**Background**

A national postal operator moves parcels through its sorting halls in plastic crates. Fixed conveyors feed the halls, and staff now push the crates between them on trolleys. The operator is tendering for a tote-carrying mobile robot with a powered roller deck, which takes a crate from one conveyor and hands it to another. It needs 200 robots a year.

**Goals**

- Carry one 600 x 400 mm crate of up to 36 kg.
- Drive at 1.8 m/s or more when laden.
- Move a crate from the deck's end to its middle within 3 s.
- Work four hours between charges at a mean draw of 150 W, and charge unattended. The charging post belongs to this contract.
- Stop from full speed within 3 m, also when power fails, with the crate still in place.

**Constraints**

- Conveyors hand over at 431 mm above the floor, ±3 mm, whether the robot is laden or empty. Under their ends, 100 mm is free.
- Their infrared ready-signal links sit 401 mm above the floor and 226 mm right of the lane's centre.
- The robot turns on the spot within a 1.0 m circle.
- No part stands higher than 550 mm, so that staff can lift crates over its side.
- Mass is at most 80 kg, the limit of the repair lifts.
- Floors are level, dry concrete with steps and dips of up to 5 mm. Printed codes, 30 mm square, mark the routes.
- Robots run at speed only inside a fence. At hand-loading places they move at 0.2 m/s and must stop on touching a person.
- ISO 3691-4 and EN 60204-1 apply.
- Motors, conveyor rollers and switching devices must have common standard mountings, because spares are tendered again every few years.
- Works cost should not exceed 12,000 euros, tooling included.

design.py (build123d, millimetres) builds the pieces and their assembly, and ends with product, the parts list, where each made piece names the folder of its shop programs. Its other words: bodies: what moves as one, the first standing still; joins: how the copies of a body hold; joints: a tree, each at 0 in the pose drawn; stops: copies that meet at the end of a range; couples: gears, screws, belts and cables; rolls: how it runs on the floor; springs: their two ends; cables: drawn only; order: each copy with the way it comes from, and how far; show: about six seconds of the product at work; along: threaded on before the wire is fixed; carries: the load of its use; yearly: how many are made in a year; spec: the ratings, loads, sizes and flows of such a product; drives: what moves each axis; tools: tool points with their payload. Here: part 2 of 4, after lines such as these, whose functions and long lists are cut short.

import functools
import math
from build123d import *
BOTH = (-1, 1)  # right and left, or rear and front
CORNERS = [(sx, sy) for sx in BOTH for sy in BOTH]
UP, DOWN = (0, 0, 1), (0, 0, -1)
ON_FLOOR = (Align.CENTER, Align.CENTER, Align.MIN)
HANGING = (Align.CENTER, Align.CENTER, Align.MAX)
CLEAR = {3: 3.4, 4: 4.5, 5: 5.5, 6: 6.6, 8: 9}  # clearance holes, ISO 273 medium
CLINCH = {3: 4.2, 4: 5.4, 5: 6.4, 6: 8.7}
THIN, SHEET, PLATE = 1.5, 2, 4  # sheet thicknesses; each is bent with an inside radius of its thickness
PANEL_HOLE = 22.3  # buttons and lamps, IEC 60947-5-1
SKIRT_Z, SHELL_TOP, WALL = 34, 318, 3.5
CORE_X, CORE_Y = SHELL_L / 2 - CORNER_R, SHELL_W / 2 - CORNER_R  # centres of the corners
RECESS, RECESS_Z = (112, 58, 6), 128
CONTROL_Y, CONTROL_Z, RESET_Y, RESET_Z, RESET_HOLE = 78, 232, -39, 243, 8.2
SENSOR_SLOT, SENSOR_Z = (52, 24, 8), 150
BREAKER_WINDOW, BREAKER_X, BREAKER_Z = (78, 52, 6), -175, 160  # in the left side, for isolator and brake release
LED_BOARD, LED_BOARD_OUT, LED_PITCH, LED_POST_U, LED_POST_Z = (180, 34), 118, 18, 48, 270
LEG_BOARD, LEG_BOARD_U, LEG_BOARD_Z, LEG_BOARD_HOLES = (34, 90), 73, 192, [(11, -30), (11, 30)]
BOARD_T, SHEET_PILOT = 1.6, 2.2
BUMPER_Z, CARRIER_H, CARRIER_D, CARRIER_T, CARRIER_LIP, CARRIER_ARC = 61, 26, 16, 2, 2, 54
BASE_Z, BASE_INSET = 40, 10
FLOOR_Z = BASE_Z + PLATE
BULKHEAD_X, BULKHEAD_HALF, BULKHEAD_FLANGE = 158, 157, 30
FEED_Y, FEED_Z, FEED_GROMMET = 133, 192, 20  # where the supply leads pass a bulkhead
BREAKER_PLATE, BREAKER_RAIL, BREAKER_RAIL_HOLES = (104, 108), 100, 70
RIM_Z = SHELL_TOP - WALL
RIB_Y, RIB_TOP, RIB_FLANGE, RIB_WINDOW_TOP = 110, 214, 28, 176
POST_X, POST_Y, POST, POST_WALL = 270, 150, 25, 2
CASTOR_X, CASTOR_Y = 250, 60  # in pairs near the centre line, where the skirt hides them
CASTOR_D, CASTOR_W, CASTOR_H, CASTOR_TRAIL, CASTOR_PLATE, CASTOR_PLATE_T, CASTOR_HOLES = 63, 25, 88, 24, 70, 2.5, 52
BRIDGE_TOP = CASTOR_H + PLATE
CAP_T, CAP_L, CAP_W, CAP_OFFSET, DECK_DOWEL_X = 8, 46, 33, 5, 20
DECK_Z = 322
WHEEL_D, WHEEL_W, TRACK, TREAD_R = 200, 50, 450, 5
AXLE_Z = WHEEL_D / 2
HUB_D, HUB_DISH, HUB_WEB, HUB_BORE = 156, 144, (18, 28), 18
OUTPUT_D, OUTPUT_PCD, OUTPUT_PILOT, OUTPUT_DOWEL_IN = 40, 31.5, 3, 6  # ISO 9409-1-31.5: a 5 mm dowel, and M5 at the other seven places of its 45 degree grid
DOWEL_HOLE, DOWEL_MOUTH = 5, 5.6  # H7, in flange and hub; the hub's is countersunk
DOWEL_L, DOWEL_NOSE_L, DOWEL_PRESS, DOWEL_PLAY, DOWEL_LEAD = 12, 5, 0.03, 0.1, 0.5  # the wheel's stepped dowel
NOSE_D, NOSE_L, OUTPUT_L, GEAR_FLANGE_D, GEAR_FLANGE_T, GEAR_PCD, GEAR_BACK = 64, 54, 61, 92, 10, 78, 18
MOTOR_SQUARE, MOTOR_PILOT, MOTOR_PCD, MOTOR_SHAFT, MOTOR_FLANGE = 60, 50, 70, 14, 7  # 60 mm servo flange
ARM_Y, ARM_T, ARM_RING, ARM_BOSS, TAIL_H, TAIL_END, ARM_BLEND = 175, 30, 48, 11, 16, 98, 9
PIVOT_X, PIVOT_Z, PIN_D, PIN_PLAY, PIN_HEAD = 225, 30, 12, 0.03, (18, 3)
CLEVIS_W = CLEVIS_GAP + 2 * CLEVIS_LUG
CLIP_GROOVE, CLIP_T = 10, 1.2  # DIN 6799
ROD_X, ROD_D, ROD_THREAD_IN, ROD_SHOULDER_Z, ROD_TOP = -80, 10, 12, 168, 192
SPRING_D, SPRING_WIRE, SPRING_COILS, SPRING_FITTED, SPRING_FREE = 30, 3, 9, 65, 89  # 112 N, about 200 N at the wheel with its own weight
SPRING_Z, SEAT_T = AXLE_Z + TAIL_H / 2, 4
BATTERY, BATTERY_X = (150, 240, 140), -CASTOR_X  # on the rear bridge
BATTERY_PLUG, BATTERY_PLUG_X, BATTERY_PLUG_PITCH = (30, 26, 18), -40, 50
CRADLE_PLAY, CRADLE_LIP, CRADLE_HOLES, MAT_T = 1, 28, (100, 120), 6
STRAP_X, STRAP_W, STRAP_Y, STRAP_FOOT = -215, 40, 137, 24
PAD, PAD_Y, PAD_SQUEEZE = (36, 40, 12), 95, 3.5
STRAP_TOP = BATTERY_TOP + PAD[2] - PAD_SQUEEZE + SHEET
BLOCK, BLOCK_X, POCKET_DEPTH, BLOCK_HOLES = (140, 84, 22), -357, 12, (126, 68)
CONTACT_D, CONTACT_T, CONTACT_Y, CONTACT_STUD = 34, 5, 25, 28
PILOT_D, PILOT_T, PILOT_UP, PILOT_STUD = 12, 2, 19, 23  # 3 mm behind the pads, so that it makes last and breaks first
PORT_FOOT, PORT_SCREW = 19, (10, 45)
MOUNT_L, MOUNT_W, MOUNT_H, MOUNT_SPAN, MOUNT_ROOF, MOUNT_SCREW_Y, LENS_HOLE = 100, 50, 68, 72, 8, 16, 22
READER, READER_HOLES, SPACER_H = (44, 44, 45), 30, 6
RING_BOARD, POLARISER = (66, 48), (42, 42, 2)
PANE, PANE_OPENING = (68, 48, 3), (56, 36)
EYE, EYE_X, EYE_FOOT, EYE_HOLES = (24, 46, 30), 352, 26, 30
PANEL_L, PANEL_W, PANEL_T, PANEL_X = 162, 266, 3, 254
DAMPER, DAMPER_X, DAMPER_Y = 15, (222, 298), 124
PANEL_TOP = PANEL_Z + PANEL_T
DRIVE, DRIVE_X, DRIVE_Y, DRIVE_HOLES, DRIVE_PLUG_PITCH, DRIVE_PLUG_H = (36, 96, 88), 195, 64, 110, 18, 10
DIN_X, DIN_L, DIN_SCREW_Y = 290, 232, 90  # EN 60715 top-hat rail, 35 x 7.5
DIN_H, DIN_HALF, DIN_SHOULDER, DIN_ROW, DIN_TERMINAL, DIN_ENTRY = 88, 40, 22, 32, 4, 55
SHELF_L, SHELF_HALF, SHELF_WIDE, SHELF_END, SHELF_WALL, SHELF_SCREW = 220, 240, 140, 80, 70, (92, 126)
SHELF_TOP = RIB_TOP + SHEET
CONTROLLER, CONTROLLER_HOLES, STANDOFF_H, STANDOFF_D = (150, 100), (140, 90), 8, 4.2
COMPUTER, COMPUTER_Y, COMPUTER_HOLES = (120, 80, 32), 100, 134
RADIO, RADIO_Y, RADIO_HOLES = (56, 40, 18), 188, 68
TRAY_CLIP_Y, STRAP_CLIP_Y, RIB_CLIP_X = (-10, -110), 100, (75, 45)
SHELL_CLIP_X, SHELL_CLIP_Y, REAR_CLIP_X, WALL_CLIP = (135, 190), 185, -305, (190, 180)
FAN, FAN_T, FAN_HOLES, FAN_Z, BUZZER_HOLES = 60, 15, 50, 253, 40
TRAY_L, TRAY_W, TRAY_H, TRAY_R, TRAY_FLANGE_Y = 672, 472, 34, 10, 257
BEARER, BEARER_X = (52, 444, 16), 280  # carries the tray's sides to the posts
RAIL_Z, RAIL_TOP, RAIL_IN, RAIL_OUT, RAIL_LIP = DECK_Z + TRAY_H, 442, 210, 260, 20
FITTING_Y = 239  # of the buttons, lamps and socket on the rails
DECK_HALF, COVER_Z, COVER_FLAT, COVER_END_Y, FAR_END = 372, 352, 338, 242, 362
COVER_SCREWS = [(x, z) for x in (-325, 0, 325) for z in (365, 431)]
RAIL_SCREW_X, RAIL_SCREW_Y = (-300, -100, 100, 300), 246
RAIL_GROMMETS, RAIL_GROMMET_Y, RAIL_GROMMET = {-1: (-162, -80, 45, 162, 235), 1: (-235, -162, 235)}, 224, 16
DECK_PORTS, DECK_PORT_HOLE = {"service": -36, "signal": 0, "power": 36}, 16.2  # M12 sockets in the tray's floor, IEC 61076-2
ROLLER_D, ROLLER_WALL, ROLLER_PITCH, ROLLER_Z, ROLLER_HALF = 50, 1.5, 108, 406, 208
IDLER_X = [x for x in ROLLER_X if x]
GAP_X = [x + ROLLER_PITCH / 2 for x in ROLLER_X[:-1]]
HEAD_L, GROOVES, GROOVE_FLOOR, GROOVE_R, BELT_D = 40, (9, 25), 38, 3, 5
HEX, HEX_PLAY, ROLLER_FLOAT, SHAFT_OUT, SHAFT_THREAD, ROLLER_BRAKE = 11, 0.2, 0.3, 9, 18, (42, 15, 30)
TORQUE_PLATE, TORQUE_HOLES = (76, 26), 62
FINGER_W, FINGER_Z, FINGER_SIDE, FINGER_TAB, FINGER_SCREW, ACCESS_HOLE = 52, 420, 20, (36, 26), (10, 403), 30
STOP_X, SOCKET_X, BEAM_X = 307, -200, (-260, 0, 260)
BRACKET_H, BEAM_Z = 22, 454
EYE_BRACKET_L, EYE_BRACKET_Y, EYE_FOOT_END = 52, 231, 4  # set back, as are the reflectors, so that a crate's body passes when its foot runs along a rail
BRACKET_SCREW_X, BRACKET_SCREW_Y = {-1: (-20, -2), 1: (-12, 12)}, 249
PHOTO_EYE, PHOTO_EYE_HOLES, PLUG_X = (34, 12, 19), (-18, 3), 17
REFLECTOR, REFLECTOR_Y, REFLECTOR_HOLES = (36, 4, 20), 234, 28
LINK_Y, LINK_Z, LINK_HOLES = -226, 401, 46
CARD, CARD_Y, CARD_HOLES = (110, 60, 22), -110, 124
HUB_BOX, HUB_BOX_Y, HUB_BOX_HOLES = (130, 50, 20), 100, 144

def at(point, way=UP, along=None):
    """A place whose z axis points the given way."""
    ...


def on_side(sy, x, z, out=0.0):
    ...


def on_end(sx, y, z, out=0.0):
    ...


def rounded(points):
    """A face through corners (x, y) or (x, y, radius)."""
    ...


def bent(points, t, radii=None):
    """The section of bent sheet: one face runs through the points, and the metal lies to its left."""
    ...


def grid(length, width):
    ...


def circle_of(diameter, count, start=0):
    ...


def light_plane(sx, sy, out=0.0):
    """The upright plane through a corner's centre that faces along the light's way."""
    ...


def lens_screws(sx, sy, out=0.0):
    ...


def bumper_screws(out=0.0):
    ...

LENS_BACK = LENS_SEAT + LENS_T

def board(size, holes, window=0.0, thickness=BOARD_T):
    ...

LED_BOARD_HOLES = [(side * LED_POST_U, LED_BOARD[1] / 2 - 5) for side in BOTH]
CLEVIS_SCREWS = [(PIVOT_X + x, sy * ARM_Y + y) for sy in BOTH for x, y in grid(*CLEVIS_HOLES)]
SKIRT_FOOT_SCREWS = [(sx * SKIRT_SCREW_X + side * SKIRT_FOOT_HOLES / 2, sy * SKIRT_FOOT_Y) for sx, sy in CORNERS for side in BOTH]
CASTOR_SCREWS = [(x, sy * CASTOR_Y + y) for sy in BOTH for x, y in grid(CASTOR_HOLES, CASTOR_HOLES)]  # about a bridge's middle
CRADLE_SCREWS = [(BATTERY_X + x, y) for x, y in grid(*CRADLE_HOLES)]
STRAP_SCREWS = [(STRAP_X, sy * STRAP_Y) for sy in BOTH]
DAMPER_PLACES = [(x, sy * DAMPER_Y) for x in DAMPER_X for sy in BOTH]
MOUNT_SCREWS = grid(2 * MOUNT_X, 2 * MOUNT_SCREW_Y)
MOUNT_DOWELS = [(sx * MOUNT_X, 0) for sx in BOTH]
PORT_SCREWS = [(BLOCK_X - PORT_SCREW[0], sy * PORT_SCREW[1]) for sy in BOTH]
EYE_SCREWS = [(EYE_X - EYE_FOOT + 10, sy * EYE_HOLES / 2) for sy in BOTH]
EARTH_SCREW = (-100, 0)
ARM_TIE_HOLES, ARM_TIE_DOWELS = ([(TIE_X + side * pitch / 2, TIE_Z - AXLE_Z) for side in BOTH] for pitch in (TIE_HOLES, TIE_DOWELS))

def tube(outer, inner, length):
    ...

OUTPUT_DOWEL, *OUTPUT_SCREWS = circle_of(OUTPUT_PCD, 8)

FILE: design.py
def make_wheel_hub():
    """z = 0 is the inner side. The recess sits on the gearhead's 40 mm output pilot."""
    rim, dish, (inner, outer), pilot = HUB_D / 2, HUB_DISH / 2, HUB_WEB, OUTPUT_D / 2
    with BuildPart() as hub:
        revolve(Plane.XZ * rounded([(HUB_BORE / 2, inner + OUTPUT_PILOT), (pilot, inner + OUTPUT_PILOT), (pilot, inner + 0.5), (pilot + 0.5, inner), (dish, inner, 3), (dish, 0), (rim, 0),
                                    (rim, WHEEL_W), (dish, WHEEL_W), (dish, outer, 3), (HUB_BORE / 2, outer)]), Axis.Z)
        with Locations(*OUTPUT_SCREWS):
            Hole(CLEAR[5] / 2)
        with Locations(at((*OUTPUT_DOWEL, inner + OUTPUT_PILOT), DOWN)):
            CounterSinkHole(DOWEL_HOLE / 2, DOWEL_MOUTH / 2, counter_sink_angle=90)
    return hub.part


def make_wheel_dowel():
    """z = 0 is the tip. The shank is pressed into the hub, flush with the web; the nose slides into the gearhead's flange."""
    nose, shank = (DOWEL_HOLE - DOWEL_PLAY) / 2, (DOWEL_HOLE + DOWEL_PRESS) / 2
    with BuildPart() as pin:
        revolve(Plane.XZ * rounded([(0, 0), (nose, 0), (nose, DOWEL_NOSE_L), (shank, DOWEL_NOSE_L + DOWEL_LEAD), (shank, DOWEL_L), (0, DOWEL_L)]), Axis.Z)
        rims = pin.edges().filter_by(GeomType.CIRCLE).sort_by(Axis.Z)
        chamfer([rims[0], rims[-1]], DOWEL_LEAD)
    return pin.part


def make_wheel_tread():
    with BuildPart() as tread:
        revolve(Plane.XZ * rounded([(HUB_D / 2, 0), (WHEEL_D / 2, 0, TREAD_R), (WHEEL_D / 2, WHEEL_W, TREAD_R), (HUB_D / 2, WHEEL_W)]), Axis.Z)
    return tread.part


# ---------------------------------------------------------------- battery and charging port

CRADLE_IN = (BATTERY[0] / 2 + CRADLE_PLAY, BATTERY[1] / 2 + CRADLE_PLAY)
NUT_ROOM = 14  # round the castors' nuts


def make_battery():
    """Iron-phosphate pack with its management board, and plugs for signal, charge and load on top"""
    with BuildPart() as battery:
        Box(*BATTERY, align=ON_FLOOR)
        chamfer(battery.edges(), 3)
        with Locations((BATTERY_PLUG_X, 0, BATTERY[2])), GridLocations(0, BATTERY_PLUG_PITCH, 1, 3):
            Box(*BATTERY_PLUG, align=ON_FLOOR)
    return battery.part


def make_battery_cradle():
    x, y = CRADLE_IN[0] + SHEET, CRADLE_IN[1] + SHEET
    with BuildPart() as cradle:
        extrude(Plane.YZ * bent([(-y, CRADLE_LIP), (-y, 0), (y, 0), (y, CRADLE_LIP)], SHEET), x - 8, both=True)
        extrude(Plane.XZ * bent([(-x, CRADLE_LIP), (-x, 0), (x, 0), (x, CRADLE_LIP)], SHEET), y - 8, both=True)
        with Locations(*grid(*CRADLE_HOLES)):
            Hole(CLEAR[4] / 2, 2 * SHEET)
        with Locations(*CASTOR_SCREWS):
            Hole(NUT_ROOM / 2, 2 * SHEET)
    return cradle.part


def make_battery_mat():
    """Cushions the pack and lifts it clear of the screws and nuts under it"""
    with BuildPart() as mat:
        with BuildSketch():
            RectangleRounded(BATTERY[0] - 10, BATTERY[1] - 10, 6)
            with Locations(*grid(*CRADLE_HOLES), *CASTOR_SCREWS):
                Circle(NUT_ROOM / 2, mode=Mode.SUBTRACT)
        extrude(amount=MAT_T)
    return mat.part


def make_battery_strap():
    """Screwed solid to the bridge; its two foam pads take up the pack's tolerance"""
    y, top = CRADLE_IN[1] + SHEET + CRADLE_PLAY, STRAP_TOP - SHEET - BRIDGE_TOP
    with BuildPart() as strap:
        extrude(Plane.YZ * bent([(-y - STRAP_FOOT, 0), (-y, 0), (-y, top), (y, top), (y, 0), (y + STRAP_FOOT, 0)], SHEET), STRAP_W / 2, both=True)
        with Locations(*((0, sy * STRAP_Y) for sy in BOTH)):
            Hole(CLEAR[4] / 2, 2 * SHEET)
    return strap.part


def make_battery_pad():
    with BuildPart() as pad:
        with BuildSketch():
            RectangleRounded(*PAD[:2], 4)
        extrude(amount=PAD[2])
    return pad.part


CONTACT_PLACES = [(sy * CONTACT_Y, 0) for sy in BOTH]
COUNTERBORE = (8, 6)


def make_charge_block():
    """The insulator; z points out of the robot from its back."""
    with BuildPart() as block:
        with BuildSketch():
            RectangleRounded(*BLOCK[:2], 6)
        extrude(amount=BLOCK[2])
        with BuildSketch(Plane.XY.offset(BLOCK[2])):
            RectangleRounded(*RECESS)
        extrude(amount=-POCKET_DEPTH, mode=Mode.SUBTRACT)
        with Locations(*CONTACT_PLACES):
            Hole(8.2 / 2)
        with Locations((0, PILOT_UP)):
            Hole(5.2 / 2)
        with Locations((0, 0, BLOCK[2])), Locations(*grid(*BLOCK_HOLES)):
            CounterBoreHole(CLEAR[4] / 2, COUNTERBORE[0] / 2, COUNTERBORE[1])
    return block.part


def contact(d, height, thread, stud):
    with BuildPart() as part:
        Cylinder(d / 2, height, align=ON_FLOOR)
        chamfer(part.edges().group_by(Axis.Z)[-1], 1.5)
        Cylinder(thread / 2, stud, align=HANGING)
        chamfer(part.edges().group_by(Axis.Z)[0], thread / 8)
    return part.part


def make_charge_pad():
    return contact(CONTACT_D, CONTACT_T, 8, CONTACT_STUD)


def make_charge_pilot():
    return contact(PILOT_D, PILOT_T, 5, PILOT_STUD)


def make_port_bracket():
    """Carries the charge block on its -x face"""
    middle = RECESS_Z - FLOOR_Z
    with BuildPart() as bracket:
        extrude(Plane.XZ * bent([(-PORT_FOOT, 0), (PLATE, 0), (PLATE, middle + BLOCK[1] / 2)], PLATE), BLOCK[0] / 2, both=True)
        with BuildSketch(Plane.YZ), Locations((0, middle)):
            with Locations((0, 15)):  # open at the top for the leads
                RectangleRounded(90, 90, 8)
            with Locations(*grid(*BLOCK_HOLES)):
                Circle(2)
        extrude(amount=PLATE, mode=Mode.SUBTRACT)
        with Locations(*((x - BLOCK_X, y) for x, y in PORT_SCREWS)):
            Hole(2, 2 * PLATE)
    return bracket.part


def ring_lug(bore):
    """Crimped ring terminal, its barrel along x."""
    with BuildPart() as lug:
        with BuildSketch():
            Circle(0.85 * bore)
            Rectangle(bore + 6, 5, align=(Align.MIN, Align.CENTER))
            Circle(bore / 2 + 0.2, mode=Mode.SUBTRACT)
        extrude(amount=1)
        with Locations(at((bore + 2, 0, 3), (1, 0, 0))):
            Cylinder(2.9, 8, align=ON_FLOOR)
    return lug.part


# ---------------------------------------------------------------- sensors and electrics in the base


def mount_outline():
    out, gap, under = MOUNT_L / 2, MOUNT_SPAN / 2, MOUNT_H - MOUNT_ROOF
    return rounded([(out, 0, 1), (out, MOUNT_H, 6), (-out, MOUNT_H, 6), (-out, 0, 1), (-gap, 0, 1), (-gap, under, 9), (gap, under, 9), (gap, 0, 1)])


def make_camera_mount():
    """Drawn as it is milled: its feet are the face y = 0."""
    with BuildPart() as mount:
        extrude(mount_outline(), MOUNT_W / 2, both=True)
        with Locations(at((0, MOUNT_H, 0), (0, 1, 0))):
            Hole(LENS_HOLE / 2, 2 * MOUNT_ROOF)
            with GridLocations(READER_HOLES, READER_HOLES, 2, 2):
                Hole(CLEAR[3] / 2, 2 * MOUNT_ROOF)
        with Locations(*(at((x, 0, y), (0, -1, 0)) for x, y in MOUNT_SCREWS)):
            Hole(2.5, 14)
        with Locations(*(at((x, 0, y), (0, -1, 0)) for x, y in MOUNT_DOWELS)):
            Hole(2.5, 11)
    return mount.part


def make_code_reader():
    with BuildPart() as reader:
        Box(*READER, align=ON_FLOOR)
        fillet(reader.edges().filter_by(Axis.Z), 4)
        Cylinder(9, 12, align=HANGING)
        with GridLocations(READER_HOLES, READER_HOLES, 2, 2):
            Hole(1.5, 7)
        with Locations(at((READER[0] / 2, 0, 30), (1, 0, 0))):
            Cylinder(6, 12, align=ON_FLOOR)
    return reader.part


def make_ring_board():
    return board(RING_BOARD, grid(READER_HOLES, READER_HOLES), LENS_HOLE)


def make_ring_light_polariser():
    """Lies under the LEDs, crossed with the reader's own filter, so that the reader does not see their mirror image in the window."""
    return board(POLARISER[:2], grid(READER_HOLES, READER_HOLES), LENS_HOLE, POLARISER[2])


def make_code_window():
    with BuildPart() as pane:
        with BuildSketch():
            RectangleRounded(*PANE[:2], 4)
        extrude(amount=PANE[2])
    return pane.part


def make_sensor_bracket():
    middle = SENSOR_Z - FLOOR_Z
    with BuildPart() as bracket:
        extrude(Plane.XZ * bent([(-EYE_FOOT, 0), (0, 0), (0, middle + EYE[2] / 2)], PLATE), EYE[1] / 2 + 2, both=True)
        with Locations(*((x - EYE_X, y) for x, y in EYE_SCREWS)):
            Hole(2, 2 * PLATE)
        with Locations(*(at((0, sy * EYE_HOLES / 2, middle), (1, 0, 0)) for sy in BOTH)):
            Hole(CLEAR[4] / 2, 2 * PLATE)
    return bracket.part


def make_obstacle_sensor():
    with BuildPart() as sensor:
        Box(*EYE, align=(Align.MIN, Align.CENTER, Align.CENTER))
        fillet(sensor.edges().filter_by(Axis.X), 3)
        with Locations(*(at((EYE[0], sy * 10, 0), (1, 0, 0)) for sy in BOTH)):
            Cylinder(7, 3, align=ON_FLOOR)
        with Locations(*(at((0, sy * EYE_HOLES / 2, 0), (-1, 0, 0)) for sy in BOTH)):
            Hole(2, 9)
        with Locations((EYE[0] / 2, 0, EYE[2] / 2)):
            Cylinder(5, 10, align=ON_FLOOR)
    return sensor.part


DRIVE_SCREWS = [(DRIVE_X, sy * DRIVE_Y + end * DRIVE_HOLES / 2) for sy in BOTH for end in BOTH]
DIN_SCREWS = [(DIN_X, sy * DIN_SCREW_Y) for sy in BOTH]


def make_damper():
    with BuildPart() as damper:
        Cylinder(DAMPER / 2, DAMPER, align=ON_FLOOR)
        Cylinder(2, 10, align=HANGING)
        with Locations((0, 0, DAMPER)):
            Hole(2, 6)
    return damper.part


def make_electronics_plate():
    with BuildPart() as plate:
        with BuildSketch():
            RectangleRounded(PANEL_L, PANEL_W, 6)
            for points, d in ((DAMPER_PLACES, CLEAR[4]), (DRIVE_SCREWS + DIN_SCREWS, CLINCH[4])):
                with Locations(*((x - PANEL_X, y) for x, y in points)):
                    Circle(d / 2, mode=Mode.SUBTRACT)
        extrude(amount=PANEL_T)
    return plate.part


def lugged_box(size, holes):
    """A boxed unit on a 2 mm foot with an M4 hole at each end, along x."""
    with BuildPart() as unit:
        Box(*size, align=ON_FLOOR)
        fillet(unit.edges().filter_by(Axis.Z), 3)
        with BuildSketch():
            RectangleRounded(holes + 12, size[1] - 8, 3)
            with GridLocations(holes, 0, 2, 1):
                Circle(CLEAR[4] / 2, mode=Mode.SUBTRACT)
        extrude(amount=2)
    return unit.part


def make_servo_drive():
    """Its plugs for supply, motor, encoder, stop circuit and bus stand in a row on top."""
    with BuildPart() as drive:
        add(lugged_box((DRIVE[1], DRIVE[0], DRIVE[2]), DRIVE_HOLES))
        with Locations((0, -DRIVE[0] / 2, DRIVE[2] / 2 + 2)), GridLocations(8, 0, 10, 1):
            Box(4, 12, DRIVE[2] - 16, mode=Mode.SUBTRACT)
        with Locations((0, 0, DRIVE[2])), GridLocations(DRIVE_PLUG_PITCH, 0, 5, 1):
            Box(15, 14, DRIVE_PLUG_H, align=ON_FLOOR)
    return drive.part


def din_rail(length, holes):
    with BuildPart() as rail:
        half = [(13.5, 0), (13.5, 6.5), (17.5, 6.5), (17.5, 7.5), (12.5, 7.5), (12.5, 1)]
        extrude(Plane.XZ * rounded(half + [(-x, z) for x, z in half[::-1]]), length / 2, both=True)
        with GridLocations(0, holes, 1, 2):
            Hole(CLEAR[4] / 2)
    return rail.part


def make_din_rail():
    return din_rail(DIN_L, 2 * DIN_SCREW_Y)


def make_breaker_rail():
    return din_rail(BREAKER_RAIL, BREAKER_RAIL_HOLES)


DIN_FOOT = [(17.5, 7.5), (17.5, 6.5), (16.8, 6.5), (17.5, 3)]


def din_unit(width, poles, toggle=False):
    """A unit whose sprung foot clips round the rail's flanges; its terminals lie on the shoulders."""
    half = [*DIN_FOOT, (DIN_HALF, 3), (DIN_HALF, DIN_H - DIN_SHOULDER), (23, DIN_H - DIN_SHOULDER), (23, DIN_H, 2)]
    with BuildPart() as unit:
        extrude(Plane.XZ * rounded(half + [(-x, z, *r) for x, z, *r in half[::-1]]), width / 2, both=True)
        with Locations((0, 0, DIN_H - DIN_SHOULDER)), GridLocations(2 * DIN_ROW, width / poles, 2, poles):
            Box(9, width / poles - 3, DIN_TERMINAL, align=ON_FLOOR)
        if toggle:
            with Locations((5, 0, DIN_H)):
                Box(7, width - 4, 9, align=ON_FLOOR)
    return unit.part


def make_main_breaker():
    return din_unit(36, 2, toggle=True)


def make_brake_release_switch():
    return din_unit(18, 2, toggle=True)


def make_distribution_block():
    return din_unit(36, 2)


def make_contactor():
    return din_unit(36, 3)


def make_converter():
    return din_unit(52, 4)


def make_safety_relay():
    return din_unit(45, 4)


def make_roller_breaker():
    return din_unit(18, 2, toggle=True)


def make_end_clamp():
    """Grips the rail, so that the units cannot creep along it."""
    half = [*DIN_FOOT, (23, 3), (23, 35, 3)]
    with BuildPart() as clamp:
        extrude(Plane.XZ * rounded(half + [(-x, z, *r) for x, z, *r in half[::-1]]), 4, both=True)
    return clamp.part


SHELF_SCREWS = grid(2 * SHELF_SCREW[0], 2 * SHELF_SCREW[1])
SHELF_UNIT_SCREWS = [(sx * holes / 2, y) for holes, y in ((COMPUTER_HOLES, COMPUTER_Y), (RADIO_HOLES, RADIO_Y)) for sx in BOTH]


def make_shelf():
    """Lies on the ribs; its turned-up ends hold the fan and the buzzer behind the meshes."""
    half = [(SHELF_L / 2, SHELF_WIDE + 16, 6), (SHELF_END / 2, SHELF_HALF - 20)]
    side = [(x, -y, *r) for x, y, *r in half[::-1]] + half
    with BuildPart() as shelf:
        extrude(rounded(side + [(-x, -y, *r) for x, y, *r in side]), SHEET, dir=UP)
        extrude(Plane.YZ * bent([(-SHELF_HALF, SHELF_WALL), (-SHELF_HALF, 0), (SHELF_HALF, 0), (SHELF_HALF, SHELF_WALL)], SHEET), SHELF_END / 2, both=True)
        for points, d in ((SHELF_SCREWS, CLEAR[4]), (SHELF_UNIT_SCREWS, CLINCH[4]), (grid(*CONTROLLER_HOLES), STANDOFF_D)):
            with Locations(*points):
                Hole(d / 2, 2 * SHEET)
        with Locations(at((0, -SHELF_HALF, FAN_Z - RIB_TOP), (0, 1, 0))):
            Hole(FAN / 2 - 4, 2 * SHEET)
            with GridLocations(FAN_HOLES, FAN_HOLES, 2, 2):
                Hole(CLEAR[4] / 2, 2 * SHEET)
        with Locations(at((0, SHELF_HALF, FAN_Z - RIB_TOP), (0, 1, 0))):
            Hole(8, 2 * SHEET)
            with GridLocations(BUZZER_HOLES, 0, 2, 1):
                Hole(CLINCH[4] / 2, 2 * SHEET)
    return shelf.part


def make_controller_board():
    return board(CONTROLLER, grid(*CONTROLLER_HOLES))


def make_computer():
    with BuildPart() as computer:
        add(lugged_box(COMPUTER, COMPUTER_HOLES))
        with Locations((0, 0, COMPUTER[2])), GridLocations(0, 7, 1, 10):
            Box(COMPUTER[0], 4, 12, mode=Mode.SUBTRACT)
    return computer.part


def make_fan():
    with BuildPart() as fan:
        with BuildSketch():
            RectangleRounded(FAN, FAN, 4)
            Circle(FAN / 2 - 2, mode=Mode.SUBTRACT)
            with GridLocations(FAN_HOLES, FAN_HOLES, 2, 2):
                Circle(CLEAR[4] / 2, mode=Mode.SUBTRACT)
            Circle(13)
        extrude(amount=FAN_T)
        with PolarLocations(FAN / 4 + 5, 7), Locations(Location((0, 0, FAN_T / 2), (40, 0, 0))):
            Box(FAN / 4 + 3, 14, 1.2)
    return fan.part


def make_buzzer():
    with BuildPart() as buzzer:
        Cylinder(15, 16, align=ON_FLOOR)
        with BuildSketch():
            SlotCenterToCenter(BUZZER_HOLES, 11)
            with GridLocations(BUZZER_HOLES, 0, 2, 1):
                Circle(CLEAR[4] / 2, mode=Mode.SUBTRACT)
        extrude(amount=2)
        Hole(2, 4)
    return buzzer.part


def make_static_strap():
    """Conductive rubber strip that trails on the floor."""
    with BuildPart() as strap:
        extrude(Plane.XZ * bent([(8, 0), (-14, 0), (-34, 2 - BASE_Z), (-48, 2 - BASE_Z)], 2, (4, 4)), 8, both=True)
        Hole(CLEAR[4] / 2, 3)
    return strap.part


# ---------------------------------------------------------------- roller deck

DECK_BOLTS = grid(2 * POST_X, 2 * POST_Y)
DECK_DOWELS = [(sx * (POST_X + DECK_DOWEL_X), POST_Y) for sx in BOTH]
TRAY_UNIT_SCREWS = [(sx * holes / 2, y) for holes, y in ((CARD_HOLES, CARD_Y), (HUB_BOX_HOLES, HUB_BOX_Y)) for sx in BOTH]


def make_deck_tray():
    x, y, low, round_edge = TRAY_L / 2, TRAY_W / 2, TRAY_H - SHEET, TRAY_R + SHEET
    sides = bent([(-TRAY_FLANGE_Y, low), (-y, low), (-y, 0), (y, 0), (y, low), (TRAY_FLANGE_Y, low)], SHEET, (SHEET, TRAY_R, TRAY_R, SHEET))
    ends = bent([(-x, low), (-x, 0), (x, 0), (x, low)], SHEET, (TRAY_R, TRAY_R))
    with BuildPart() as tray:
        extrude(Plane.YZ * sides, x, both=True)
        with Locations(*grid(TRAY_L, TRAY_W)):  # corner reliefs
            Box(2 * round_edge + 2, 2 * round_edge + 2, round_edge + 0.5, align=ON_FLOOR, mode=Mode.SUBTRACT)
        with Locations(*((sx * x, 0) for sx in BOTH)):
            Box(2 * round_edge, TRAY_W - 2 * round_edge, 2 * SHEET, mode=Mode.SUBTRACT)
        extrude(Plane.XZ * ends, y - round_edge - 1, both=True)
        with Locations(*((sx * (x - SHEET / 2), 0, round_edge + 0.5) for sx in BOTH)):
            Box(SHEET, TRAY_W - 2 * SHEET - 1, low - round_edge - 0.5, align=ON_FLOOR)
        for points, d in ((DECK_BOLTS, CLEAR[8]), (DECK_DOWELS[:1], 6.2), (TRAY_UNIT_SCREWS, CLINCH[4]), ([(x, 0) for x in DECK_PORTS.values()], DECK_PORT_HOLE)):
            with Locations(*points):
                Hole(d / 2, 2 * SHEET)
        with BuildSketch(), Locations(DECK_DOWELS[1]):
            SlotCenterToCenter(3, 6.2)
        extrude(amount=SHEET, mode=Mode.SUBTRACT)
        with Locations(*((sx, sy * RAIL_SCREW_Y, TRAY_H) for sx in RAIL_SCREW_X for sy in BOTH)):
            Hole(3, 2 * SHEET)
    return tray.part


def make_deck_bearer():
    """A channel across the tray's floor; a deck bolt passes through it at each post"""
    half, length, high = BEARER[0] / 2, *BEARER[1:]
    with BuildPart() as bearer:
        extrude(Plane.XZ * bent([(-half, high), (-half, 0), (half, 0), (half, high)], SHEET), length / 2, both=True)
        with Locations(*((x - BEARER_X, sy * POST_Y) for x in (POST_X, POST_X + DECK_DOWEL_X) for sy in BOTH)):
            Hole(CLEAR[8] / 2, 2 * SHEET)
    return bearer.part


LIP_Y = RAIL_OUT - THIN
FINGER_SCREWS = [(x + side * FINGER_SCREW[0], FINGER_SCREW[1]) for x in GAP_X for side in BOTH]


def bracket_screws(sy):
    return [(x + dx, sy * BRACKET_SCREW_Y) for x in BEAM_X for dx in BRACKET_SCREW_X[sy]]


def rail_channel(sy, half):
    """A lipped channel that opens outward, with the holes that both rails have."""
    line = [(LIP_Y, RAIL_TOP - RAIL_LIP), (LIP_Y, RAIL_TOP), (RAIL_IN, RAIL_TOP), (RAIL_IN, RAIL_Z), (LIP_Y, RAIL_Z), (LIP_Y, RAIL_Z + RAIL_LIP)]
    way = (0, sy, 0)
    with BuildPart() as rail:
        extrude(Plane.YZ * bent([(sy * y, z) for y, z in line[::sy]], SHEET), half, both=True)
        with BuildSketch(Plane.XZ), Locations(*((x, ROLLER_Z) for x in IDLER_X)):  # the idlers' sprung shafts snap into these
            RegularPolygon((HEX + HEX_PLAY) / 2, 6, major_radius=False)
        extrude(amount=-sy * RAIL_OUT, mode=Mode.SUBTRACT)
        for places, d in (
            ([at((x, sy * RAIL_IN, z), way) for x, z in FINGER_SCREWS], CLEAR[3]),
            ([at((x, sy * LIP_Y, z), way) for x, z in COVER_SCREWS], CLINCH[4]),
            ([Pos(x, sy * RAIL_SCREW_Y, RAIL_Z) for x in RAIL_SCREW_X], CLINCH[5]),
            ([Pos(x, sy * RAIL_GROMMET_Y, RAIL_Z) for x in RAIL_GROMMETS[sy]], RAIL_GROMMET),
            ([Pos(sx * STOP_X, sy * FITTING_Y, RAIL_TOP) for sx in BOTH], PANEL_HOLE),
            ([Pos(x, y, RAIL_TOP) for x, y in bracket_screws(sy)], CLINCH[4]),
        ):
            with Locations(*places):
                Hole(d / 2, 1.25 * SHEET)
    return rail.part


PLUG_Y = -EYE_BRACKET_Y - THIN - PHOTO_EYE[1] / 2 - 1


def make_near_rail():
    end, knee, flange = DECK_HALF - THIN - 0.3, COVER_END_Y - 1.3, LIP_Y - 2 * SHEET - 0.5
    start = COVER_FLAT - 1
    with BuildPart() as rail:
        add(rail_channel(-1, end))
        for sx in BOTH:  # the flanges follow the cover's chamfers
            corner = rounded([(sx * x, -y) for x, y in ((start, RAIL_OUT), (start, flange), (start + 7, flange), (end, knee), (end + 1, knee), (end + 1, RAIL_OUT))])
            extrude(Pos(0, 0, RAIL_Z) * corner, RAIL_TOP - RAIL_Z, dir=UP, mode=Mode.SUBTRACT)
        with Locations(at((0, -RAIL_IN, ROLLER_Z), (0, 1, 0))):  # the motor roller's shaft and its torque plate
            Hole(6.6, 2 * SHEET)
            with GridLocations(TORQUE_HOLES, 0, 2, 1):
                Hole(CLEAR[4] / 2, 2 * SHEET)
        with Locations(*((x + PLUG_X, PLUG_Y, RAIL_TOP) for x in BEAM_X)):
            Hole(RAIL_GROMMET / 2, 2 * SHEET)
    return rail.part


def make_far_rail():
    """Its top runs on past the ends as a nose."""
    body = FAR_END - THIN - 0.3
    with BuildPart() as rail:
        add(rail_channel(1, DECK_HALF))
        for sx in BOTH:
            relief = rounded([(sx * x, z) for x, z in ((body, RAIL_Z - 1), (body, RAIL_TOP - RAIL_LIP), (DECK_HALF - 5, RAIL_TOP - RAIL_LIP), (DECK_HALF, RAIL_TOP - RAIL_LIP + 8), (DECK_HALF, RAIL_Z - 1))])
            extrude(Plane.XZ * relief, 2 * RAIL_OUT, both=True, mode=Mode.SUBTRACT)
            with Locations((sx * body, LIP_Y, RAIL_Z)):
                Box(6, 4 * SHEET + 1, RAIL_LIP, align=ON_FLOOR, mode=Mode.SUBTRACT)
        with Locations((SOCKET_X, FITTING_Y, RAIL_TOP)):
            Hole(PANEL_HOLE / 2, 2 * SHEET)
        with Locations(at((0, RAIL_IN, ROLLER_Z), (0, 1, 0))):  # the motor roller's screw
            Hole(CLEAR[8] / 2, 2 * SHEET)
    return rail.part


LINK_SCREWS = [at((DECK_HALF, LINK_Y, LINK_Z + side * LINK_HOLES / 2), (1, 0, 0)) for side in BOTH]


def make_near_cover():
    half = [(COVER_FLAT, -RAIL_OUT), (DECK_HALF, -COVER_END_Y), (DECK_HALF, -RAIL_IN)]
    with BuildPart() as cover:
        extrude(Pos(0, 0, COVER_Z) * bent([(-x, y) for x, y in half[::-1]] + half, THIN), RAIL_TOP - COVER_Z, dir=UP)
        with Locations(*(at((x, -RAIL_OUT, z), (0, 1, 0)) for x, z in COVER_SCREWS), *LINK_SCREWS):
            Hole(CLEAR[4] / 2, 2 * THIN)
        with Locations(at((DECK_HALF, LINK_Y, LINK_Z), (1, 0, 0))):  # the docking link looks out here
            Hole(5, 2 * THIN)
    return cover.part


def make_far_cover():
    nose = RAIL_TOP - RAIL_LIP
    with BuildPart() as cover:
        extrude(Pos(0, 0, COVER_Z) * bent([(FAR_END, RAIL_IN), (FAR_END, RAIL_OUT), (-FAR_END, RAIL_OUT), (-FAR_END, RAIL_IN)], THIN), nose - 2 - COVER_Z, dir=UP)
        half = [(FAR_END - 6, nose - 2), (FAR_END - 6, nose), (DECK_HALF - 5, nose), (DECK_HALF, nose + 8), (DECK_HALF, RAIL_TOP)]
        extrude(Plane.XZ.offset(-RAIL_OUT) * rounded(half + [(-x, z) for x, z in half[::-1]]), THIN, dir=(0, -1, 0))
        with Locations(*(at((x, RAIL_OUT, z), (0, 1, 0)) for x, z in COVER_SCREWS)):
            Hole(CLEAR[4] / 2, 2 * THIN)
    return cover.part


def finger_plate(access):
    """Closes the gap between two rollers; z = 0 is its top."""
    x, tab, drop = FINGER_W / 2, *FINGER_TAB
    with BuildPart() as plate:
        extrude(Plane.XZ * bent([(x, -FINGER_SIDE), (x, 0), (-x, 0), (-x, -FINGER_SIDE)], THIN), RAIL_IN - 5, both=True)
        extrude(Plane.YZ * bent([(RAIL_IN, -drop), (RAIL_IN, 0), (-RAIL_IN, 0), (-RAIL_IN, -drop)], THIN), tab / 2, both=True)
        with Locations(*(at((side * FINGER_SCREW[0], 0, FINGER_SCREW[1] - FINGER_Z), (0, 1, 0)) for side in BOTH)):
            Hole(SHEET_PILOT / 2)
        if access:  # the driver reaches the deck bolts through these
            with GridLocations(0, 2 * POST_Y, 1, 2):
                Hole(ACCESS_HOLE / 2)
    return plate.part


def make_finger_plate():
    return finger_plate(False)


def make_end_finger_plate():
    return finger_plate(True)


ROLLER_L, ROLLER_GAP = 2 * ROLLER_HALF, RAIL_IN - ROLLER_HALF


def grooved_roller():
    """z = 0 is the grooved end."""
    wall = ROLLER_D / 2 - ROLLER_WALL
    with BuildPart() as roller:
        revolve(Plane.XZ * rounded([(7.53, 0), (ROLLER_D / 2, 0), (ROLLER_D / 2, ROLLER_L), (7.53, ROLLER_L), (7.53, ROLLER_L - 14), (wall, ROLLER_L - 14), (wall, HEAD_L), (7.53, HEAD_L)]), Axis.Z)
        with BuildSketch(Plane.XZ), Locations(*((GROOVE_FLOOR / 2 + 10, z) for z in GROOVES)):
            SlotOverall(20, 2 * GROOVE_R)
        revolve(axis=Axis.Z, mode=Mode.SUBTRACT)
    return roller.part


def make_roller_tube():
    return grooved_roller()


def make_roller_shaft():
    """An idler's sprung hexagon shaft, with the inner rings and caps of its bearings"""
    with BuildPart() as shaft:
        with BuildSketch(Plane.XY.offset(-ROLLER_GAP - SHAFT_OUT)):
            RegularPolygon(HEX / 2, 6, major_radius=False)
        extrude(amount=2 * (RAIL_IN + SHAFT_OUT))
        for end, way, deep in ((0, UP, HEAD_L + 0.2), (ROLLER_L, DOWN, 14.2)):
            with Locations(at((0, 0, end), way) * Pos(0, 0, deep)):
                Cylinder(7.5, deep + ROLLER_GAP - ROLLER_FLOAT, align=HANGING)
                Cylinder(10, 4, align=ON_FLOOR)
    return shaft.part


def make_motor_roller_tube():
    return grooved_roller()

def make_motor_roller_motor():
    """Fixed shaft with the motor and its planetary gear"""
    gap, length, start = ROLLER_GAP, ROLLER_L, HEAD_L + 0.2 + ROLLER_BRAKE[2]
    with BuildPart() as motor:
        revolve(Plane.XZ * rounded([(0, -gap), (7.5, -gap), (7.5, start), (21, start), (21, 200), (22.5, 200), (22.5, 260), (5, 260), (5, length - 18), (10, length - 18),
                                    (10, length - 14.2), (7.5, length - 14.2), (7.5, length + gap), (0, length + gap)]), Axis.Z)
        with BuildSketch(Plane.XY.offset(-gap)):
            RegularPolygon(HEX / 2, 6, major_radius=False)
        extrude(amount=-SHAFT_OUT)
        with Locations((0, 0, length + gap)):
            Hole(4, SHAFT_THREAD)
    return motor.part


def make_motor_roller_brake():
    """On the motor's rear end; its springs close it when the supply goes"""
    return tube(*ROLLER_BRAKE)


def make_torque_plate():
    with BuildPart() as plate:
        with BuildSketch():
            RectangleRounded(*TORQUE_PLATE, 5)
            RegularPolygon((HEX + HEX_PLAY) / 2, 6, major_radius=False, mode=Mode.SUBTRACT)
            with GridLocations(TORQUE_HOLES, 0, 2, 1):
                Circle(2, mode=Mode.SUBTRACT)
        extrude(amount=PLATE)
    return plate.part


def make_belt():
    r, x = (GROOVE_FLOOR + BELT_D) / 2, ROLLER_PITCH / 2
    with BuildPart() as belt:
        with BuildLine() as cord:
            Line((-x, r), (x, r))
            ThreePointArc((x, r), (x + r, 0), (x, -r))
            Line((x, -r), (-x, -r))
            ThreePointArc((-x, -r), (-x - r, 0), (-x, r))
        with BuildSketch(Plane((-x, r, 0), z_dir=(1, 0, 0))):
            Circle(BELT_D / 2)
        sweep(path=cord.wire())
    return belt.part


def angle_bracket(length, sy, face_y):
    """Its upright starts at y = 0 and its foot points to +y."""
    screw_y = BRACKET_SCREW_Y - face_y
    with BuildPart() as bracket:
        extrude(Plane.YZ * bent([(0, BRACKET_H), (0, 0), (screw_y + 5, 0)], THIN), length / 2, both=True)
        with Locations(*((sy * x, screw_y) for x in BRACKET_SCREW_X[sy])):
            Hole(CLEAR[4] / 2)
    return bracket.part


BEAM_UP = BEAM_Z - RAIL_TOP


def make_photo_eye_bracket():
    """Drawn with its foot to +y; it stands on the near rail turned half round."""
    with BuildPart() as bracket:
        add(angle_bracket(EYE_BRACKET_L, -1, EYE_BRACKET_Y))
        with Locations(*(at((-x, 0, BEAM_UP), (0, 1, 0)) for x in PHOTO_EYE_HOLES)):
            Hole(CLINCH[3] / 2, 2 * THIN)
        with Locations(at((-sum(PHOTO_EYE_HOLES) / 2, 0, BEAM_UP), (0, 1, 0))):
            Hole(4.5, 2 * THIN)
        with Locations((-EYE_FOOT_END, 0, 0)):  # the foot stops short of the lead's grommet
            Box(EYE_BRACKET_L, EYE_BRACKET_L, 2 * THIN + 0.5, align=(Align.MAX, Align.CENTER, Align.MIN), mode=Mode.SUBTRACT)
    return bracket.part


def make_reflector_bracket():
    with BuildPart() as bracket:
        add(angle_bracket(REFLECTOR[0], 1, REFLECTOR_Y))
        with Locations(*(at((side * REFLECTOR_HOLES / 2, 0, BEAM_UP), (0, 1, 0)) for side in BOTH)):
            Hole(CLINCH[3] / 2, 2 * THIN)
    return bracket.part


def make_photo_eye():
    """y = 0 lies on the bracket, and the beam leaves along +y."""
    middle = sum(PHOTO_EYE_HOLES) / 2
    with BuildPart() as eye:
        with Locations((middle, 0, 0.5)):
            Box(*PHOTO_EYE, align=(Align.CENTER, Align.MAX, Align.CENTER))
        fillet(eye.edges().filter_by(Axis.Y), 2)
        with Locations(at((middle, 0, 0), (0, 1, 0))):
            Cylinder(4, 1, align=ON_FLOOR)
        with Locations(*(at((x, 0, 0), (0, 1, 0)) for x in PHOTO_EYE_HOLES)):
            Hole(1.6)
    return eye.part


def make_photo_eye_plug():
    """Angled M8 plug; its cable leaves downward."""
    start, y = sum(PHOTO_EYE_HOLES) / 2 + PHOTO_EYE[0] / 2, PLUG_Y + EYE_BRACKET_Y + THIN
    with BuildPart() as plug:
        with Locations(at((start, y, 2), (1, 0, 0))):
            Cylinder(5.5, PLUG_X + 6 - start, align=ON_FLOOR)
        fillet(plug.edges().group_by(Axis.X)[-1], 3)
        with Locations((PLUG_X, y, 2)):
            Cylinder(3.2, 11, align=HANGING)
    return plug.part


def make_reflector():
    with BuildPart() as reflector:
        Box(*REFLECTOR, align=(Align.CENTER, Align.MAX, Align.CENTER))
        fillet(reflector.edges().filter_by(Axis.Y), 1.5)
        with Locations(*(at((side * REFLECTOR_HOLES / 2, 0, 0), (0, 1, 0)) for side in BOTH)):
            Hole(1.6)
    return reflector.part


def make_docking_link():
    """Infrared link that exchanges the ready signals with a conveyor"""
    with BuildPart() as link:
        Box(LINK_HOLES + 12, 18, 16, align=HANGING)
        Cylinder(4.5, 1, align=ON_FLOOR)
        with GridLocations(LINK_HOLES, 0, 2, 1):
            Hole(2, 9)
    return link.part


def grommet(hole, bore, across, flange):
    """The sheet lies between z = 0 and z = -SHEET."""
    with BuildPart() as ring:
        with Locations((0, 0, flange / 2), (0, 0, -SHEET - flange / 2)):
            Cylinder(across / 2, flange)
        fillet(ring.edges(), 0.4 * flange)
        Cylinder(hole / 2, SHEET, align=HANGING)
        Hole(bore / 2)
        fillet(ring.edges().filter_by(GeomType.CIRCLE).filter_by(lambda e: abs(e.radius - bore / 2) < 0.01), 0.2 * flange)
    return ring.part


PORT_THREAD, PORT_FACE, PORT_TAIL, PORT_NUT, PLUG_THREAD, PLUG_BEND, PLUG_ARM = 16, 10, 13, (19, 3), 8.5, 17.5, 29


def make_deck_socket():
    """Sealed M12 panel socket; z = 0 is its flange's seat, and the plug comes from +z"""
    r = PORT_THREAD / 2
    with BuildPart() as socket:
        revolve(Plane.XZ * rounded([(0, -PORT_TAIL), (r - 2, -PORT_TAIL), (r, 4 - PORT_TAIL), (r, -3), (r + 2, -3), (r + 2, 0), (r, 0), (r, PORT_FACE), (6, PORT_FACE), (6, 1), (0, 1)]), Axis.Z)
    return socket.part


def make_deck_socket_nut():
    with BuildPart() as part:
        with BuildSketch():
            RegularPolygon(PORT_NUT[0] / 2, 6, major_radius=False)
        extrude(amount=PORT_NUT[1])
        Hole(PORT_THREAD / 2)
    return part.part


def make_deck_plug():
    """Angled M12 plug; z = 0 lies on the socket's face, and the cable leaves along +x"""
    with BuildPart() as plug:
        revolve(Plane.XZ * rounded([(0, -PLUG_THREAD), (6, -PLUG_THREAD), (6, 0), (10, 0), (10, 5.5), (9.5, 5.5), (9.5, PLUG_BEND + 9.5, 6), (0, PLUG_BEND + 9.5)]), Axis.Z)
        with Locations(at((0, 0, PLUG_BEND), (1, 0, 0))):
            Cylinder(8.5, PLUG_ARM, align=ON_FLOOR)
    return plug.part


CLIP_BASE, CLIP_ROOM = (20, 20, 2), (13, 6)


def make_cable_clip():
    """Self-adhesive saddle; the cables pass along x"""
    with BuildPart() as clip:
        Box(*CLIP_BASE, align=ON_FLOOR)
        with BuildSketch(Plane.YZ), Locations((0, CLIP_BASE[2] + CLIP_ROOM[1] / 2)):
            RectangleRounded(CLIP_ROOM[0] + 3, CLIP_ROOM[1] + 3, 2)
            Rectangle(*CLIP_ROOM, mode=Mode.SUBTRACT)
        extrude(amount=4, both=True)
    return clip.part


# ---------------------------------------------------------------- panel parts: z = 0 is the panel's front

BARREL, BARREL_L, RING_NUT = 22, 13, (29, 6)
COLLAR_D, COLLAR_H, MUSHROOM_D, MUSHROOM_TOP, STOP_TRAVEL = 30, 17, 40, 35, 3


def make_stop_body():
    with BuildPart() as body:
        Cylinder(COLLAR_D / 2, COLLAR_H, align=ON_FLOOR)
        fillet(body.edges().group_by(Axis.Z)[-1], 1.5)
        Cylinder(BARREL / 2, BARREL_L, align=HANGING)
        with Locations((0, 0, COLLAR_H)):
            Hole(9.1, 8 + STOP_TRAVEL)
        with Locations((0, 0, COLLAR_H - 6 - STOP_TRAVEL + 1)):  # the stem's bead runs here
            Cylinder(10.1, 2 + STOP_TRAVEL, align=(Align.CENTER, Align.CENTER, Align.CENTER), mode=Mode.SUBTRACT)
    return body.part


def make_stop_head():
    low, foot = COLLAR_H + STOP_TRAVEL, COLLAR_H - 8
    with BuildPart() as head:
        revolve(Plane.XZ * rounded([(0, foot), (9, foot), (9, foot + 0.5), (10, foot + 0.5), (10, foot + 2.5), (9, foot + 2.5), (9, low), (COLLAR_D / 2 + 1, low), (COLLAR_D / 2 + 2, low + 6),
                                    (MUSHROOM_D / 2, MUSHROOM_TOP - 6, 1.5), (MUSHROOM_D / 2, MUSHROOM_TOP - 2, 2), (10, MUSHROOM_TOP), (0, MUSHROOM_TOP)]), Axis.Z)
    return head.part


def make_stop_contacts():
    with BuildPart() as contacts:
        with Locations((0, 0, -BARREL_L)):
            Box(29, 29, 6, align=HANGING)
            with GridLocations(0, 10, 1, 2):
                Box(38, 9.7, 28, align=HANGING)
    return contacts.part


def ring_nut(thread, across, height):
    with BuildPart() as nut:
        add(tube(across, thread, height))
        with PolarLocations(across / 2, 12):
            Hole(0.04 * across)
    return nut.part


LAMP_D, LAMP_BASE, LAMP_TOP, LAMP_DEEP = 37, 11, 30, 26


def make_lamp_base():
    with BuildPart() as base:
        Cylinder(LAMP_D / 2, LAMP_BASE, align=ON_FLOOR)
        chamfer(base.edges().group_by(Axis.Z)[0], 1.5)
        Cylinder(BARREL / 2, BARREL_L, align=HANGING)
        Cylinder(8, LAMP_DEEP, align=HANGING)
    return base.part


def make_lamp_dome():
    with BuildPart() as dome:
        revolve(Plane.XZ * rounded([(0, LAMP_BASE), (LAMP_D / 2, LAMP_BASE), (LAMP_D / 2, LAMP_TOP, 16), (0, LAMP_TOP)]), Axis.Z)
    return dome.part


def make_service_socket():
    """Panel socket under a screw cap, whose tether's eye points to -x."""
    with BuildPart() as socket:
        revolve(Plane.XZ * rounded([(0, -LAMP_DEEP), (9, -LAMP_DEEP), (9, -BARREL_L), (BARREL / 2, -BARREL_L), (BARREL / 2, 0), (14, 0), (14, 5), (16.5, 5), (16.5, 13, 1), (13, 13), (13, 20, 2), (0, 20)]), Axis.Z)
        with Locations((-17, 0, 7)):
            Box(9, 8, 7)
    return socket.part


def make_power_switch():
    with BuildPart() as switch:
        revolve(Plane.XZ * rounded([(0, -LAMP_DEEP), (9, -LAMP_DEEP), (9, -BARREL_L), (BARREL / 2, -BARREL_L), (BARREL / 2, 0), (17, 0), (17, 4, 1.5), (12, 4), (12, 6, 1), (0, 6)]), Axis.Z)
    return switch.part


def make_reset_button():
    with BuildPart() as button:
        revolve(Plane.XZ * rounded([(0, -18), (4, -18), (4, 0), (5, 0), (5, 1.5), (3, 1.5), (3, 2.5, 0.5), (0, 2.5)]), Axis.Z)
    return button.part


# ---------------------------------------------------------------- standard parts

BUTTON_HEAD = {3: (5.7, 1.65), 4: (7.6, 2.2), 5: (9.5, 2.75), 6: (10.5, 3.3), 8: (14, 4.4), 2.9: (5.5, 2.4)}
CAP_HEAD = {3: (5.5, 3), 4: (7, 4), 5: (8.5, 5), 6: (10, 6), 8: (13, 8)}
CLINCH_BODY = {3: (6.3, 1.5), 4: (7.9, 2), 5: (8.7, 2), 6: (11, 4)}
NUTS = {3: (5.5, 2.4), 4: (7, 3.2), 5: (8, 4.7), 8: (13, 6.8)}


@functools.cache
def screw(name):
    """From its name: ISO4762 cap, ISO7380 button or TAPPING pan head."""
    kind, size = name.split()
    d, length = (float(v) for v in size.lstrip("M").split("x"))
    head, high = (CAP_HEAD if kind == "ISO4762" else BUTTON_HEAD)[d]
    crown = [(head / 2, 0.9 * high), (0.45 * head, high)] if kind == "ISO4762" else [(head / 2, 0.15 * high), (0.42 * head, 0.55 * high), (0.25 * head, high)]
    tip = [(0.1 * d, -length), (d / 2, 0.8 * d - length)] if kind == "TAPPING" else [(0.38 * d, -length), (d / 2, 0.12 * d - length)]
    with BuildPart() as part:
        revolve(Plane.XZ * rounded([(0, -length), *tip, (d / 2, 0), (head / 2, 0), *crown, (0, high)]), Axis.Z)
        with BuildSketch(Plane.XY.offset(high)):
            RegularPolygon((0.4 if kind == "ISO4762" else 0.31) * d, 6, major_radius=False)
        extrude(amount=-0.55 * high, mode=Mode.SUBTRACT)
    return part.part


def nut(d, nylon=0.0):
    across, high = NUTS[d]
    with BuildPart() as part:
        with BuildSketch():
            RegularPolygon(across / 2, 6, major_radius=False)
        extrude(amount=high)
        if nylon:
            Cylinder(0.47 * across, high + nylon, align=ON_FLOOR)
        Hole(d / 2)
    return part.part


def clinch_nut(d):
    across, high = CLINCH_BODY[d]
    with BuildPart() as part:
        Cylinder(across / 2, high, align=ON_FLOOR)
        Cylinder(CLINCH[d] / 2, 0.9, align=HANGING)
        Hole(d / 2)
    return part.part


def make_pin_clip():
    with BuildPart() as clip:
        add(tube(20, CLIP_GROOVE, CLIP_T))
        Box(12, 8.4, 3 * CLIP_T, align=(Align.MIN, Align.CENTER, Align.CENTER), mode=Mode.SUBTRACT)
    return clip.part


def dowel(d, length):
    with BuildPart() as pin:
        Cylinder(d / 2, length, align=ON_FLOOR)
        chamfer(pin.edges().filter_by(GeomType.CIRCLE), 0.1 * d)
    return pin.part


# ---------------------------------------------------------------- places


def level(points, z, way=UP):
    return [at((x, y, z), way) for x, y in points]


def across(x, y, z, sy=1):
    """A place whose z axis points along sy * y, with its y axis up."""
    return at((x, y, z), (0, sy, 0), (-sy, 0, 0))


def on(place, points, z=0.0, flip=False):
    return [place * Pos(x, y, z) * Rot(180 * flip, 0, 0) for x, y in points]


HALF_TURN, QUARTER_TURN = Rot(0, 0, 180), Rot(0, 0, 90)
POSTS = grid(2 * POST_X, 2 * POST_Y)
REAR_CORNERS = CORNERS[:2]
SWIVELS = grid(2 * CASTOR_X, 2 * CASTOR_Y)
CASTORS = level(SWIVELS, CASTOR_H)
GEARHEADS = [across(0, sy * (ARM_Y - ARM_T / 2), AXLE_Z, sy) for sy in BOTH]
MOTORS = [place * Pos(0, 0, -GEAR_BACK) for place in GEARHEADS]
WHEELS = [across(0, sy * (TRACK - WHEEL_W) / 2, AXLE_Z, sy) for sy in BOTH]
PINS = [across(PIVOT_X, sy * (ARM_Y + CLEVIS_W / 2), PIVOT_Z, -sy) for sy in BOTH]
RODS = [(ROD_X, sy * ARM_Y) for sy in BOTH]
SEAT_Z = SPRING_Z + SPRING_FITTED
PORT = at((BLOCK_X, 0, RECESS_Z), (-1, 0, 0), (0, -1, 0))
POCKET_FLOOR = BLOCK[2] - POCKET_DEPTH
PAD_LUG, PILOT_LUG = NUTS[8][1], NUTS[5][1]  # each lug is jammed between two nuts, so that no contact force passes through the plastic
MOUNT_TOP = FLOOR_Z + MOUNT_H
RING_Z = MOUNT_TOP - MOUNT_ROOF - SPACER_H
POLARISER_Z = RING_Z - BOARD_T - SPACER_H
BREAKERS = at((BREAKER_X, BULKHEAD_HALF + SHEET, BREAKER_Z), (0, 1, 0), UP)  # its y axis runs forward along their rail
FAN_PLACE, BUZZER_PLACE = across(0, SHEET - SHELF_HALF, FAN_Z), across(0, SHELF_HALF - SHEET, FAN_Z, -1)
CONTROLLER_Z = RIB_TOP + STANDOFF_H
CARRIER = Pos(CORE_X, 0, BUMPER_Z)
LIGHT_BOARDS = [light_plane(sx, sy, LED_BOARD_OUT).location * Pos(0, LED_POST_Z - LED_BOARD_HOLES[0][1]) for sx, sy in CORNERS]
LEG_BOARDS = [light_plane(sx, sy, LED_BOARD_OUT).location * Pos(-sx * sy * LEG_BOARD_U, LEG_BOARD_Z) * Rot(0, 0, 180 * (sy > 0)) for sx, sy in REAR_CORNERS]
STOPS = [Pos(STOP_X, -FITTING_Y, RAIL_TOP), Pos(-STOP_X, FITTING_Y, RAIL_TOP), on_end(-1, -CONTROL_Y, CONTROL_Z)]
LAMPS = [Pos(sy * STOP_X, sy * FITTING_Y, RAIL_TOP) for sy in BOTH]
SOCKET, SWITCH, RESET = Pos(SOCKET_X, FITTING_Y, RAIL_TOP), on_end(-1, CONTROL_Y, CONTROL_Z), on_end(-1, RESET_Y, RESET_Z)
RING_NUTS = [*(place * Pos(0, 0, -SHEET - RING_NUT[1]) for place in [*STOPS[:2], *LAMPS, SOCKET]), *(place * Pos(0, 0, -WALL - RING_NUT[1]) for place in (STOPS[2], SWITCH))]
IDLER_PLACES, MOTOR_ROLLER_PLACE = [across(x, -ROLLER_HALF, ROLLER_Z) for x in IDLER_X], across(0, -ROLLER_HALF, ROLLER_Z)
PHOTO_EYES = [Pos(x, -EYE_BRACKET_Y - THIN, BEAM_Z) for x in BEAM_X]
TRAY_FLOOR = DECK_Z + SHEET
DECK_SOCKETS = {name: at((x, 0, TRAY_FLOOR), DOWN, (0, 1, 0)) for name, x in DECK_PORTS.items()}
DECK_PLUGS = {name: place * Pos(0, 0, PORT_FACE) for name, place in DECK_SOCKETS.items()}
RAIL_GROMMET_PLACES = [*level([(x, sy * RAIL_GROMMET_Y) for sy in BOTH for x in RAIL_GROMMETS[sy]], RAIL_Z + SHEET), *level([(x + PLUG_X, PLUG_Y) for x in BEAM_X], RAIL_TOP)]
CLIPS = [  # host, place
    *(("Deck tray-1", Pos(x, y, TRAY_FLOOR) * QUARTER_TURN) for x in RAIL_GROMMETS[-1] if abs(x) > CARD_HOLES / 2 for y in TRAY_CLIP_Y),
    ("Battery strap-1", Pos(STRAP_X, STRAP_CLIP_Y, STRAP_TOP) * QUARTER_TURN),
    *(("Rib-2", at((sx * RIB_CLIP_X[0], RIB_Y + SHEET, FEED_Z), (0, 1, 0))) for sx in BOTH),
    *(("Rib-2", at((sx * RIB_CLIP_X[1], SHELF_SCREW[1], RIB_TOP - SHEET), DOWN)) for sx in BOTH),
    *(("Shell-1", at((sx * x, sy * SHELL_CLIP_Y, RIM_Z), DOWN)) for sx, sy in CORNERS for x in SHELL_CLIP_X),
    *(("Shell-1", at((REAR_CLIP_X, sy * CONTROL_Y, RIM_Z), DOWN)) for sy in BOTH),
    ("Shell-1", on_side(-1, *WALL_CLIP, -WALL) * Rot(180, 0, 0) * QUARTER_TURN),
]
LENS_NUTS = [place * Rot(180, 0, 0) for sx, sy in CORNERS for place in lens_screws(sx, sy, -LENS_BACK - 0.03)]
CARRIER_NUTS = [place * Rot(180, 0, 0) for place in bumper_screws(-WALL - 0.1)]

# name: (standard, places). A nylon patch locks the screws that pass through ABS or acrylic, which thread lock would crack.
SCREWS = {
    "Castor screw, thread lock": ("ISO4762 M6x12", [s for place in CASTORS for s in on(place, grid(CASTOR_HOLES, CASTOR_HOLES), -CASTOR_PLATE_T, True)]),
    "Stop post screw, thread lock": ("ISO7380 M8x16", level(RODS, BASE_Z, DOWN)),
    "Gearhead screw": ("ISO4762 M5x40", [s for place in GEARHEADS for s in on(place, circle_of(GEAR_PCD, 4), ARM_T)]),
    "Motor screw": ("ISO4762 M4x16", [s for place in MOTORS for s in on(place, circle_of(MOTOR_PCD, 4, 45), -MOTOR_FLANGE, True)]),
    "Tie screw, thread lock": ("ISO4762 M6x45", [across(x, sy * (ARM_Y + ARM_T / 2), AXLE_Z + z, sy) for sy in BOTH for x, z in ARM_TIE_HOLES]),
    "Wheel screw, thread lock": ("ISO4762 M5x16", [s for place in WHEELS for s in on(place, OUTPUT_SCREWS, HUB_WEB[1])]),
    "Pivot block screw, thread lock": ("ISO4762 M6x16", level(CLEVIS_SCREWS, BASE_Z, DOWN)),
    "Reader screw": ("ISO4762 M3x30", level(grid(READER_HOLES, READER_HOLES), POLARISER_Z - POLARISER[2], DOWN)),
    "Camera mount screw, thread lock": ("ISO4762 M5x16", level(MOUNT_SCREWS, BASE_Z, DOWN)),
    "Cradle screw, thread lock": ("ISO7380 M4x6", level(CRADLE_SCREWS, BRIDGE_TOP + SHEET)),
    "Strap screw, thread lock": ("ISO7380 M4x8", level(STRAP_SCREWS, BRIDGE_TOP + SHEET)),
    "Charge block screw, thread lock": ("ISO4762 M4x20", on(PORT, grid(*BLOCK_HOLES), BLOCK[2] - COUNTERBORE[1])),
    "Bracket screw, thread lock": ("ISO7380 M4x8", level(PORT_SCREWS + EYE_SCREWS, BASE_Z, DOWN)),
    "Earth screw, thread lock": ("ISO7380 M4x8", level([EARTH_SCREW], BASE_Z - 2, DOWN)),
    "Skirt bracket screw, thread lock": ("ISO7380 M4x10", level(SKIRT_FOOT_SCREWS, BASE_Z, DOWN)),
    "Breaker rail screw, thread lock": ("ISO7380 M4x8", on(BREAKERS, [(0, side * BREAKER_RAIL_HOLES / 2) for side in BOTH], 1)),
    "Obstacle sensor screw, nylon patch lock": ("ISO7380 M4x10", [at((EYE_X - PLATE, sy * EYE_HOLES / 2, SENSOR_Z), (-1, 0, 0)) for sy in BOTH]),
    "Drive screw, thread lock": ("ISO7380 M4x8", level(DRIVE_SCREWS, PANEL_TOP + 2)),
    "Mounting rail screw, thread lock": ("ISO7380 M4x8", level(DIN_SCREWS, PANEL_TOP + 1)),
    "Damper screw, thread lock": ("ISO7380 M4x8", level(DAMPER_PLACES, PANEL_TOP)),
    "Controller screw, thread lock": ("ISO7380 M3x8", level(grid(*CONTROLLER_HOLES), CONTROLLER_Z + BOARD_T)),
    "Computer screw, nylon patch lock": ("ISO7380 M4x6", level(SHELF_UNIT_SCREWS, SHELF_TOP + 2)),
    "Fan screw": ("ISO4762 M4x25", on(FAN_PLACE, grid(FAN_HOLES, FAN_HOLES), FAN_T)),
    "Buzzer screw, nylon patch lock": ("ISO7380 M4x6", on(BUZZER_PLACE, [(side * BUZZER_HOLES / 2, 0) for side in BOTH], 2)),
